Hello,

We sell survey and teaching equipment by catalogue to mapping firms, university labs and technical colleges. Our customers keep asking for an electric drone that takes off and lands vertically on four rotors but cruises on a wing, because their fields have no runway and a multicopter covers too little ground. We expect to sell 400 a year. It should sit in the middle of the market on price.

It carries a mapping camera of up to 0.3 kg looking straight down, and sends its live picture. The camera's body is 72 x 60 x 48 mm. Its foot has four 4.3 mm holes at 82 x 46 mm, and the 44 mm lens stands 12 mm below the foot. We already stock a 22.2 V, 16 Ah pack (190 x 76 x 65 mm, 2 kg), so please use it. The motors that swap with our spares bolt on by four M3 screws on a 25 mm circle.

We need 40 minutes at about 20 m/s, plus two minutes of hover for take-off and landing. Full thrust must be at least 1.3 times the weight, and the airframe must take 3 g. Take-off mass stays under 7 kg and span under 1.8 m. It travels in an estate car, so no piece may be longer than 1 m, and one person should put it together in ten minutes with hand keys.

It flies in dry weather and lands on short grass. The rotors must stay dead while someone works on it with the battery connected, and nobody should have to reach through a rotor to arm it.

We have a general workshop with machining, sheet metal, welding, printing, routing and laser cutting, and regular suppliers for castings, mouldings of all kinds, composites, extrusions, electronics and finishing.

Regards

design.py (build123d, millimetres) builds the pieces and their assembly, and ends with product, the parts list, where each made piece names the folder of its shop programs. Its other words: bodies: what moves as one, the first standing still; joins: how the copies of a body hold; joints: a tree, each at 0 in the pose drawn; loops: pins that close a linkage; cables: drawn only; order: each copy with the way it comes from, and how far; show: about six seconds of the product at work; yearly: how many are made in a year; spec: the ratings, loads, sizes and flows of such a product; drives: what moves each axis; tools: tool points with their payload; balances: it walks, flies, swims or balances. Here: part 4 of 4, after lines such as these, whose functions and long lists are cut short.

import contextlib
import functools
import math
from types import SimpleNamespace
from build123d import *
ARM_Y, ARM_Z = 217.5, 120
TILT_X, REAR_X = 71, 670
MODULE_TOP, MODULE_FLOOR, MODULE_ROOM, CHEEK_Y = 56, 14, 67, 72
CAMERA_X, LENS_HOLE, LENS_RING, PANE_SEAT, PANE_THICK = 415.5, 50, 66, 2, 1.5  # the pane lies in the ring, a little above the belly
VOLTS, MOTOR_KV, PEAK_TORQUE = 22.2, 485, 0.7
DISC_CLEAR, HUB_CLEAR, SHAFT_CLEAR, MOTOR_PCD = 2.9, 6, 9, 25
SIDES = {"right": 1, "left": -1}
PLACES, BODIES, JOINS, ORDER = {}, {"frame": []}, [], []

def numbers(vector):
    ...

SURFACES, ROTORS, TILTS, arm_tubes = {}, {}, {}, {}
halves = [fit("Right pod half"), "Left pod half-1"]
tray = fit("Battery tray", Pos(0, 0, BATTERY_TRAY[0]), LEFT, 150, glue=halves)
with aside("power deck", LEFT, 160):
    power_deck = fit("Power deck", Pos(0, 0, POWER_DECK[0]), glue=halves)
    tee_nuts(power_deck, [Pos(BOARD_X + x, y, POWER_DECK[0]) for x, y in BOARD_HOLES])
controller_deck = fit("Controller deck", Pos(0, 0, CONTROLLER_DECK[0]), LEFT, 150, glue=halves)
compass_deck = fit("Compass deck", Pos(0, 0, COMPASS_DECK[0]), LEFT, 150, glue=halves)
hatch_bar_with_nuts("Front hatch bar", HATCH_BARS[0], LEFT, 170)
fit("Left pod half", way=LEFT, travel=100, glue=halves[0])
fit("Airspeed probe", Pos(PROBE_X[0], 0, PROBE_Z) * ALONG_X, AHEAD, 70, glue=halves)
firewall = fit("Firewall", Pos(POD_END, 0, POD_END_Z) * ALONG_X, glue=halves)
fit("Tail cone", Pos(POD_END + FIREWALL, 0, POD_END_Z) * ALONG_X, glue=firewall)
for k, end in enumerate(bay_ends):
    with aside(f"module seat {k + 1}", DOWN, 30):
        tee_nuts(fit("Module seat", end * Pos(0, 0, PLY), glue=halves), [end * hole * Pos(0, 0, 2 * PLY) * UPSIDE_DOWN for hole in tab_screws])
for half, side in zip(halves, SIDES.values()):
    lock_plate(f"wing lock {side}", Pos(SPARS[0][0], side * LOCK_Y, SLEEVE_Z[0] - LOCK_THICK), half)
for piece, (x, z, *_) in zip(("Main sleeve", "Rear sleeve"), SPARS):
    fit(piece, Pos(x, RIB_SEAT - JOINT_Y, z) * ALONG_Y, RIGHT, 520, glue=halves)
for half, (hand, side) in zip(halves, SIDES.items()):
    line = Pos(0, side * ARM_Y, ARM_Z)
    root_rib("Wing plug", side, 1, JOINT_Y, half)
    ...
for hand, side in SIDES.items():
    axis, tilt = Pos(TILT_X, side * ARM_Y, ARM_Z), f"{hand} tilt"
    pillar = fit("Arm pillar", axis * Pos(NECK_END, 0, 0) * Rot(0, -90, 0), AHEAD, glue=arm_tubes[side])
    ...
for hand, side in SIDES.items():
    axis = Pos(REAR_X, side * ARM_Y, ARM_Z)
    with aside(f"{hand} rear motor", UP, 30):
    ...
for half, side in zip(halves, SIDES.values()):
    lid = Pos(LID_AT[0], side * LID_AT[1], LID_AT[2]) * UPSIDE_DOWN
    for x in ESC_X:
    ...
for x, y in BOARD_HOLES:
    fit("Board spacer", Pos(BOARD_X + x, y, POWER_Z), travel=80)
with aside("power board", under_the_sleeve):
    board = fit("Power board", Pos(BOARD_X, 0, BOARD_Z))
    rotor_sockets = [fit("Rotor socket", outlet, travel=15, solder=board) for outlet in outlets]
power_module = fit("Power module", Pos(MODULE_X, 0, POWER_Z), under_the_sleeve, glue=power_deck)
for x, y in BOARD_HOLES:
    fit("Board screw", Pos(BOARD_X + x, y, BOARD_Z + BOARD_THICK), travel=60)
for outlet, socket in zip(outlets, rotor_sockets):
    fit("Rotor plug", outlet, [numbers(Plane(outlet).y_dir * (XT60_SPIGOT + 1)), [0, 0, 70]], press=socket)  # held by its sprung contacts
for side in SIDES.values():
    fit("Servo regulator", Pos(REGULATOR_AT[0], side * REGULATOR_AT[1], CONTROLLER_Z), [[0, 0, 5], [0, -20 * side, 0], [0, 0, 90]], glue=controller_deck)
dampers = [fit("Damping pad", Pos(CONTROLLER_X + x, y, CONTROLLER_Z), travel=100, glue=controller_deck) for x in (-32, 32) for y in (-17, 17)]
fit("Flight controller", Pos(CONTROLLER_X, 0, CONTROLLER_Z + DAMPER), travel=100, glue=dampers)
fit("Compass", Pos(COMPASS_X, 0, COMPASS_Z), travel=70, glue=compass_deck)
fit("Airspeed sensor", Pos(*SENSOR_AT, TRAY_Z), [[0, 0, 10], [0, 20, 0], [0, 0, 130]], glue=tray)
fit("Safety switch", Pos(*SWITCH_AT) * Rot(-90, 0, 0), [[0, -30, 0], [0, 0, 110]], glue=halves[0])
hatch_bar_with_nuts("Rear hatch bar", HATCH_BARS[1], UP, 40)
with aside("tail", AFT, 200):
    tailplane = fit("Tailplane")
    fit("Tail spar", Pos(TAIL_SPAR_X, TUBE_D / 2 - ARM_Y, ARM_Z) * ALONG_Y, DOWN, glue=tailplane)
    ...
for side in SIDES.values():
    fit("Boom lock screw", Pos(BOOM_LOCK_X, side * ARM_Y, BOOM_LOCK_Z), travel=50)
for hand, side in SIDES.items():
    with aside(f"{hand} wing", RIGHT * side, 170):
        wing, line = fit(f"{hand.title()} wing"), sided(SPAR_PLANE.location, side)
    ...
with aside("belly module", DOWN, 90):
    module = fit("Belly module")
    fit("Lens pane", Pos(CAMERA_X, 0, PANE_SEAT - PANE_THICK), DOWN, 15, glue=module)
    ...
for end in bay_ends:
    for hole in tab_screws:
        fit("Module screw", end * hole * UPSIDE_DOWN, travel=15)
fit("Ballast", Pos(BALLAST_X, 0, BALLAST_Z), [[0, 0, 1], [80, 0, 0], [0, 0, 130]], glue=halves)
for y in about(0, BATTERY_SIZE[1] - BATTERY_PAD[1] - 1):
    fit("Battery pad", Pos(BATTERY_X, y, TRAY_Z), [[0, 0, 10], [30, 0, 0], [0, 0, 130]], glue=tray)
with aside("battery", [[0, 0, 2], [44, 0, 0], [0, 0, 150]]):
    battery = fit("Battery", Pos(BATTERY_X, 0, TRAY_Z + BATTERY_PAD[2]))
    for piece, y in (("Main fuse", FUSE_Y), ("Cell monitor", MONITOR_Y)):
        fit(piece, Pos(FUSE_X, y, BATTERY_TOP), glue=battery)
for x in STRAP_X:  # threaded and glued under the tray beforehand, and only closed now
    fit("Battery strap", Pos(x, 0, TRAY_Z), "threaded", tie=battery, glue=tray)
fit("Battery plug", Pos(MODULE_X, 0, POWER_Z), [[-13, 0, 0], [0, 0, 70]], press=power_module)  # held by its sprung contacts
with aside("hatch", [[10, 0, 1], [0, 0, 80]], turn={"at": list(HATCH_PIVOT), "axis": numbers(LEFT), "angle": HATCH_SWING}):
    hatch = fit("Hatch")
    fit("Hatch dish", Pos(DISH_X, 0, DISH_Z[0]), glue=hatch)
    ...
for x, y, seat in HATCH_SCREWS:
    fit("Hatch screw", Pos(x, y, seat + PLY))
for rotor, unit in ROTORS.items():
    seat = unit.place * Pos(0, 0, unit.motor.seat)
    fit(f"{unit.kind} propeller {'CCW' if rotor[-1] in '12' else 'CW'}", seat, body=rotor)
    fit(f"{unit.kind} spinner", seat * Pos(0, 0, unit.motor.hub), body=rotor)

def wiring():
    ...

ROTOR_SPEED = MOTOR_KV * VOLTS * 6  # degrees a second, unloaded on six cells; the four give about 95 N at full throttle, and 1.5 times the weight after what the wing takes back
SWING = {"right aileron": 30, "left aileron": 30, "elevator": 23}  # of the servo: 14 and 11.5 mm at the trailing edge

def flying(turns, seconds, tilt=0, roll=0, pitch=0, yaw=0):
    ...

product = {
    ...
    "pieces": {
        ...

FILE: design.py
        # Machine screws without a lock nut are set with medium thread locker; those of locks, hatch and belly module have a nylon patch
        **{piece: {"bought": size} for piece, size in {
            "Holder screw": "ISO7380 M3x30", "Holder nut": "ISO10511 M3", "Motor screw": "ISO7380 M3x8", "Bracket screw": "ISO7380 M2.5x5", "Rear motor screw": "ISO7380 M3x10",
            "Motor shim": "ISO7089 M3", "Clamp screw": "ISO4762 M2.5x10", "Locating pin": "ISO2338 3x5", "Socket pin": "ISO2338 2x16", "Connector nut": "ISO4032 M3", "Horn nut": "ISO4032 M2", "Wing lock screw": "ISO7380 M3x30",
            "Boom lock screw": "ISO4762 M3x40", "Hatch screw": "ISO7380 M3x20", "Module screw": "ISO7380 M3x8", "Camera screw": "ISO7380 M3x8", "Board screw": "ISO7380 M3x12",
            "Cover screw": "TAPPING 2.2x6.5", "Horn screw": "ISO7045 M2x6", "Connector screw": "ISO7380 M3x8", "Hinge screw": "TAPPING 1.7x6.5", "Rod clamp screw": "ISO4026 M3x3"}.items()},
    },
    "bodies": BODIES,
    "joins": JOINS,
    "joints": [
        *({"name": f"{hand} tilt", "type": "hinge", "on": "frame", "moves": f"{hand} tilt", "at": [TILT_X, side * ARM_Y, ARM_Z], "axis": [0, -1, 0], "range": [-15, 95]} for hand, side in SIDES.items()),
        *({"name": rotor, "type": "hinge", "on": unit.on, "moves": rotor, "at": numbers(unit.place.position), "axis": [0, 0, 1]} for rotor, unit in ROTORS.items()),
        # Rod and surface have no range of their own here: they follow the servo, the ailerons by about 15 degrees each way and the elevator by 14
        *(joint for name, flap in SURFACES.items() for joint in (
            {"name": f"{name} servo", "type": "hinge", "on": "frame", "moves": f"{name} servo", "at": flap.shaft, "axis": flap.axis, "range": [-SWING[name], SWING[name]]},
            {"name": f"{name} rod", "type": "hinge", "on": f"{name} servo", "moves": f"{name} rod", "at": flap.crank, "axis": flap.axis},
            {"name": name, "type": "hinge", "on": "frame", "moves": name, "at": flap.pivot, "axis": flap.axis})),
    ],
    "loops": [{"between": [f"{name} rod", name], "at": flap.pin, "axis": flap.axis} for name, flap in SURFACES.items()],
    "drives": [
        *({"joint": tilt, "by": by, "rated": 2.45, "peak": 2.45, "speed": 400} for tilt, by in TILTS.items()),
        *({"joint": rotor, "by": unit.by, "rated": 0.45, "peak": PEAK_TORQUE, "speed": ROTOR_SPEED} for rotor, unit in ROTORS.items()),
        *({"joint": f"{name} servo", "by": [flap.case, flap.output], "rated": 0.2, "peak": 0.3, "speed": 500} for name, flap in SURFACES.items()),
    ],
    "tools": [{"on": "Camera plate-1", "at": [CAMERA_X, 0, MODULE_FLOOR], "payload_kg": 0.3}],
    "balances": True,
    # 22.2 V, 16 Ah, about 52 A in hover and 148 A at the peak (four motors of 36 A, two regulators): battery, 200 A fuse, AS150 plug (the isolator), power module, power board, in 8 AWG;
    # The cell monitor reads each cell and the pack's temperature, and calls the controller to land; nothing but the fuse cuts the supply in flight.
    # 6 V, 6 A, twice: power board, fuse, regulator, two plugs, one servo rail of the controller. The right rail (5 A with all stalled) feeds the right tilt servo through its arm tube,
    #   the elevator servo through the boom plug, and the right aileron servo through a nine-core loom and the wing connector. The left rail (4.5 A) feeds the left tilt servo,
    # the left aileron servo and the video transmitter.
    # 5.3 V, 3 A: power module to the flight controller, which feeds receiver (on cores of its own in the right loom), compass, airspeed sensor and camera.
    # Stop: until the safety switch is pressed, and after a second press, the controller's output stage sends no pulse to any speed controller or servo, so the hatch is screwed
    #   on and off with the rotors dead. In flight the transmitter's switch stops them; another, for a landing in cruise trim, stops the front pair and tilts it upright. Servos have their own potentiometers; nothing has a brake.
    # Motors, regulators, controller and radios take their makers' bullets and plugs, and the signal, sensor and loom cores are drawn as one cable each
    "cables": wiring(),
    "order": ORDER,
    "show": [flying(2, 1), flying(4, 0.8, yaw=12), flying(6, 0.8, yaw=-12), flying(10, 1.6, tilt=90), flying(12, 0.8, 90, 28, 20), flying(14, 0.8, 90, -28, -20), flying(17, 1.2)],
    "spec": {"size": [1377, 1600, 311], "grams": 5630, "volts": VOLTS, "mates": [["Tilt bracket-1", f"PCD {MOTOR_PCD}"]]},
}
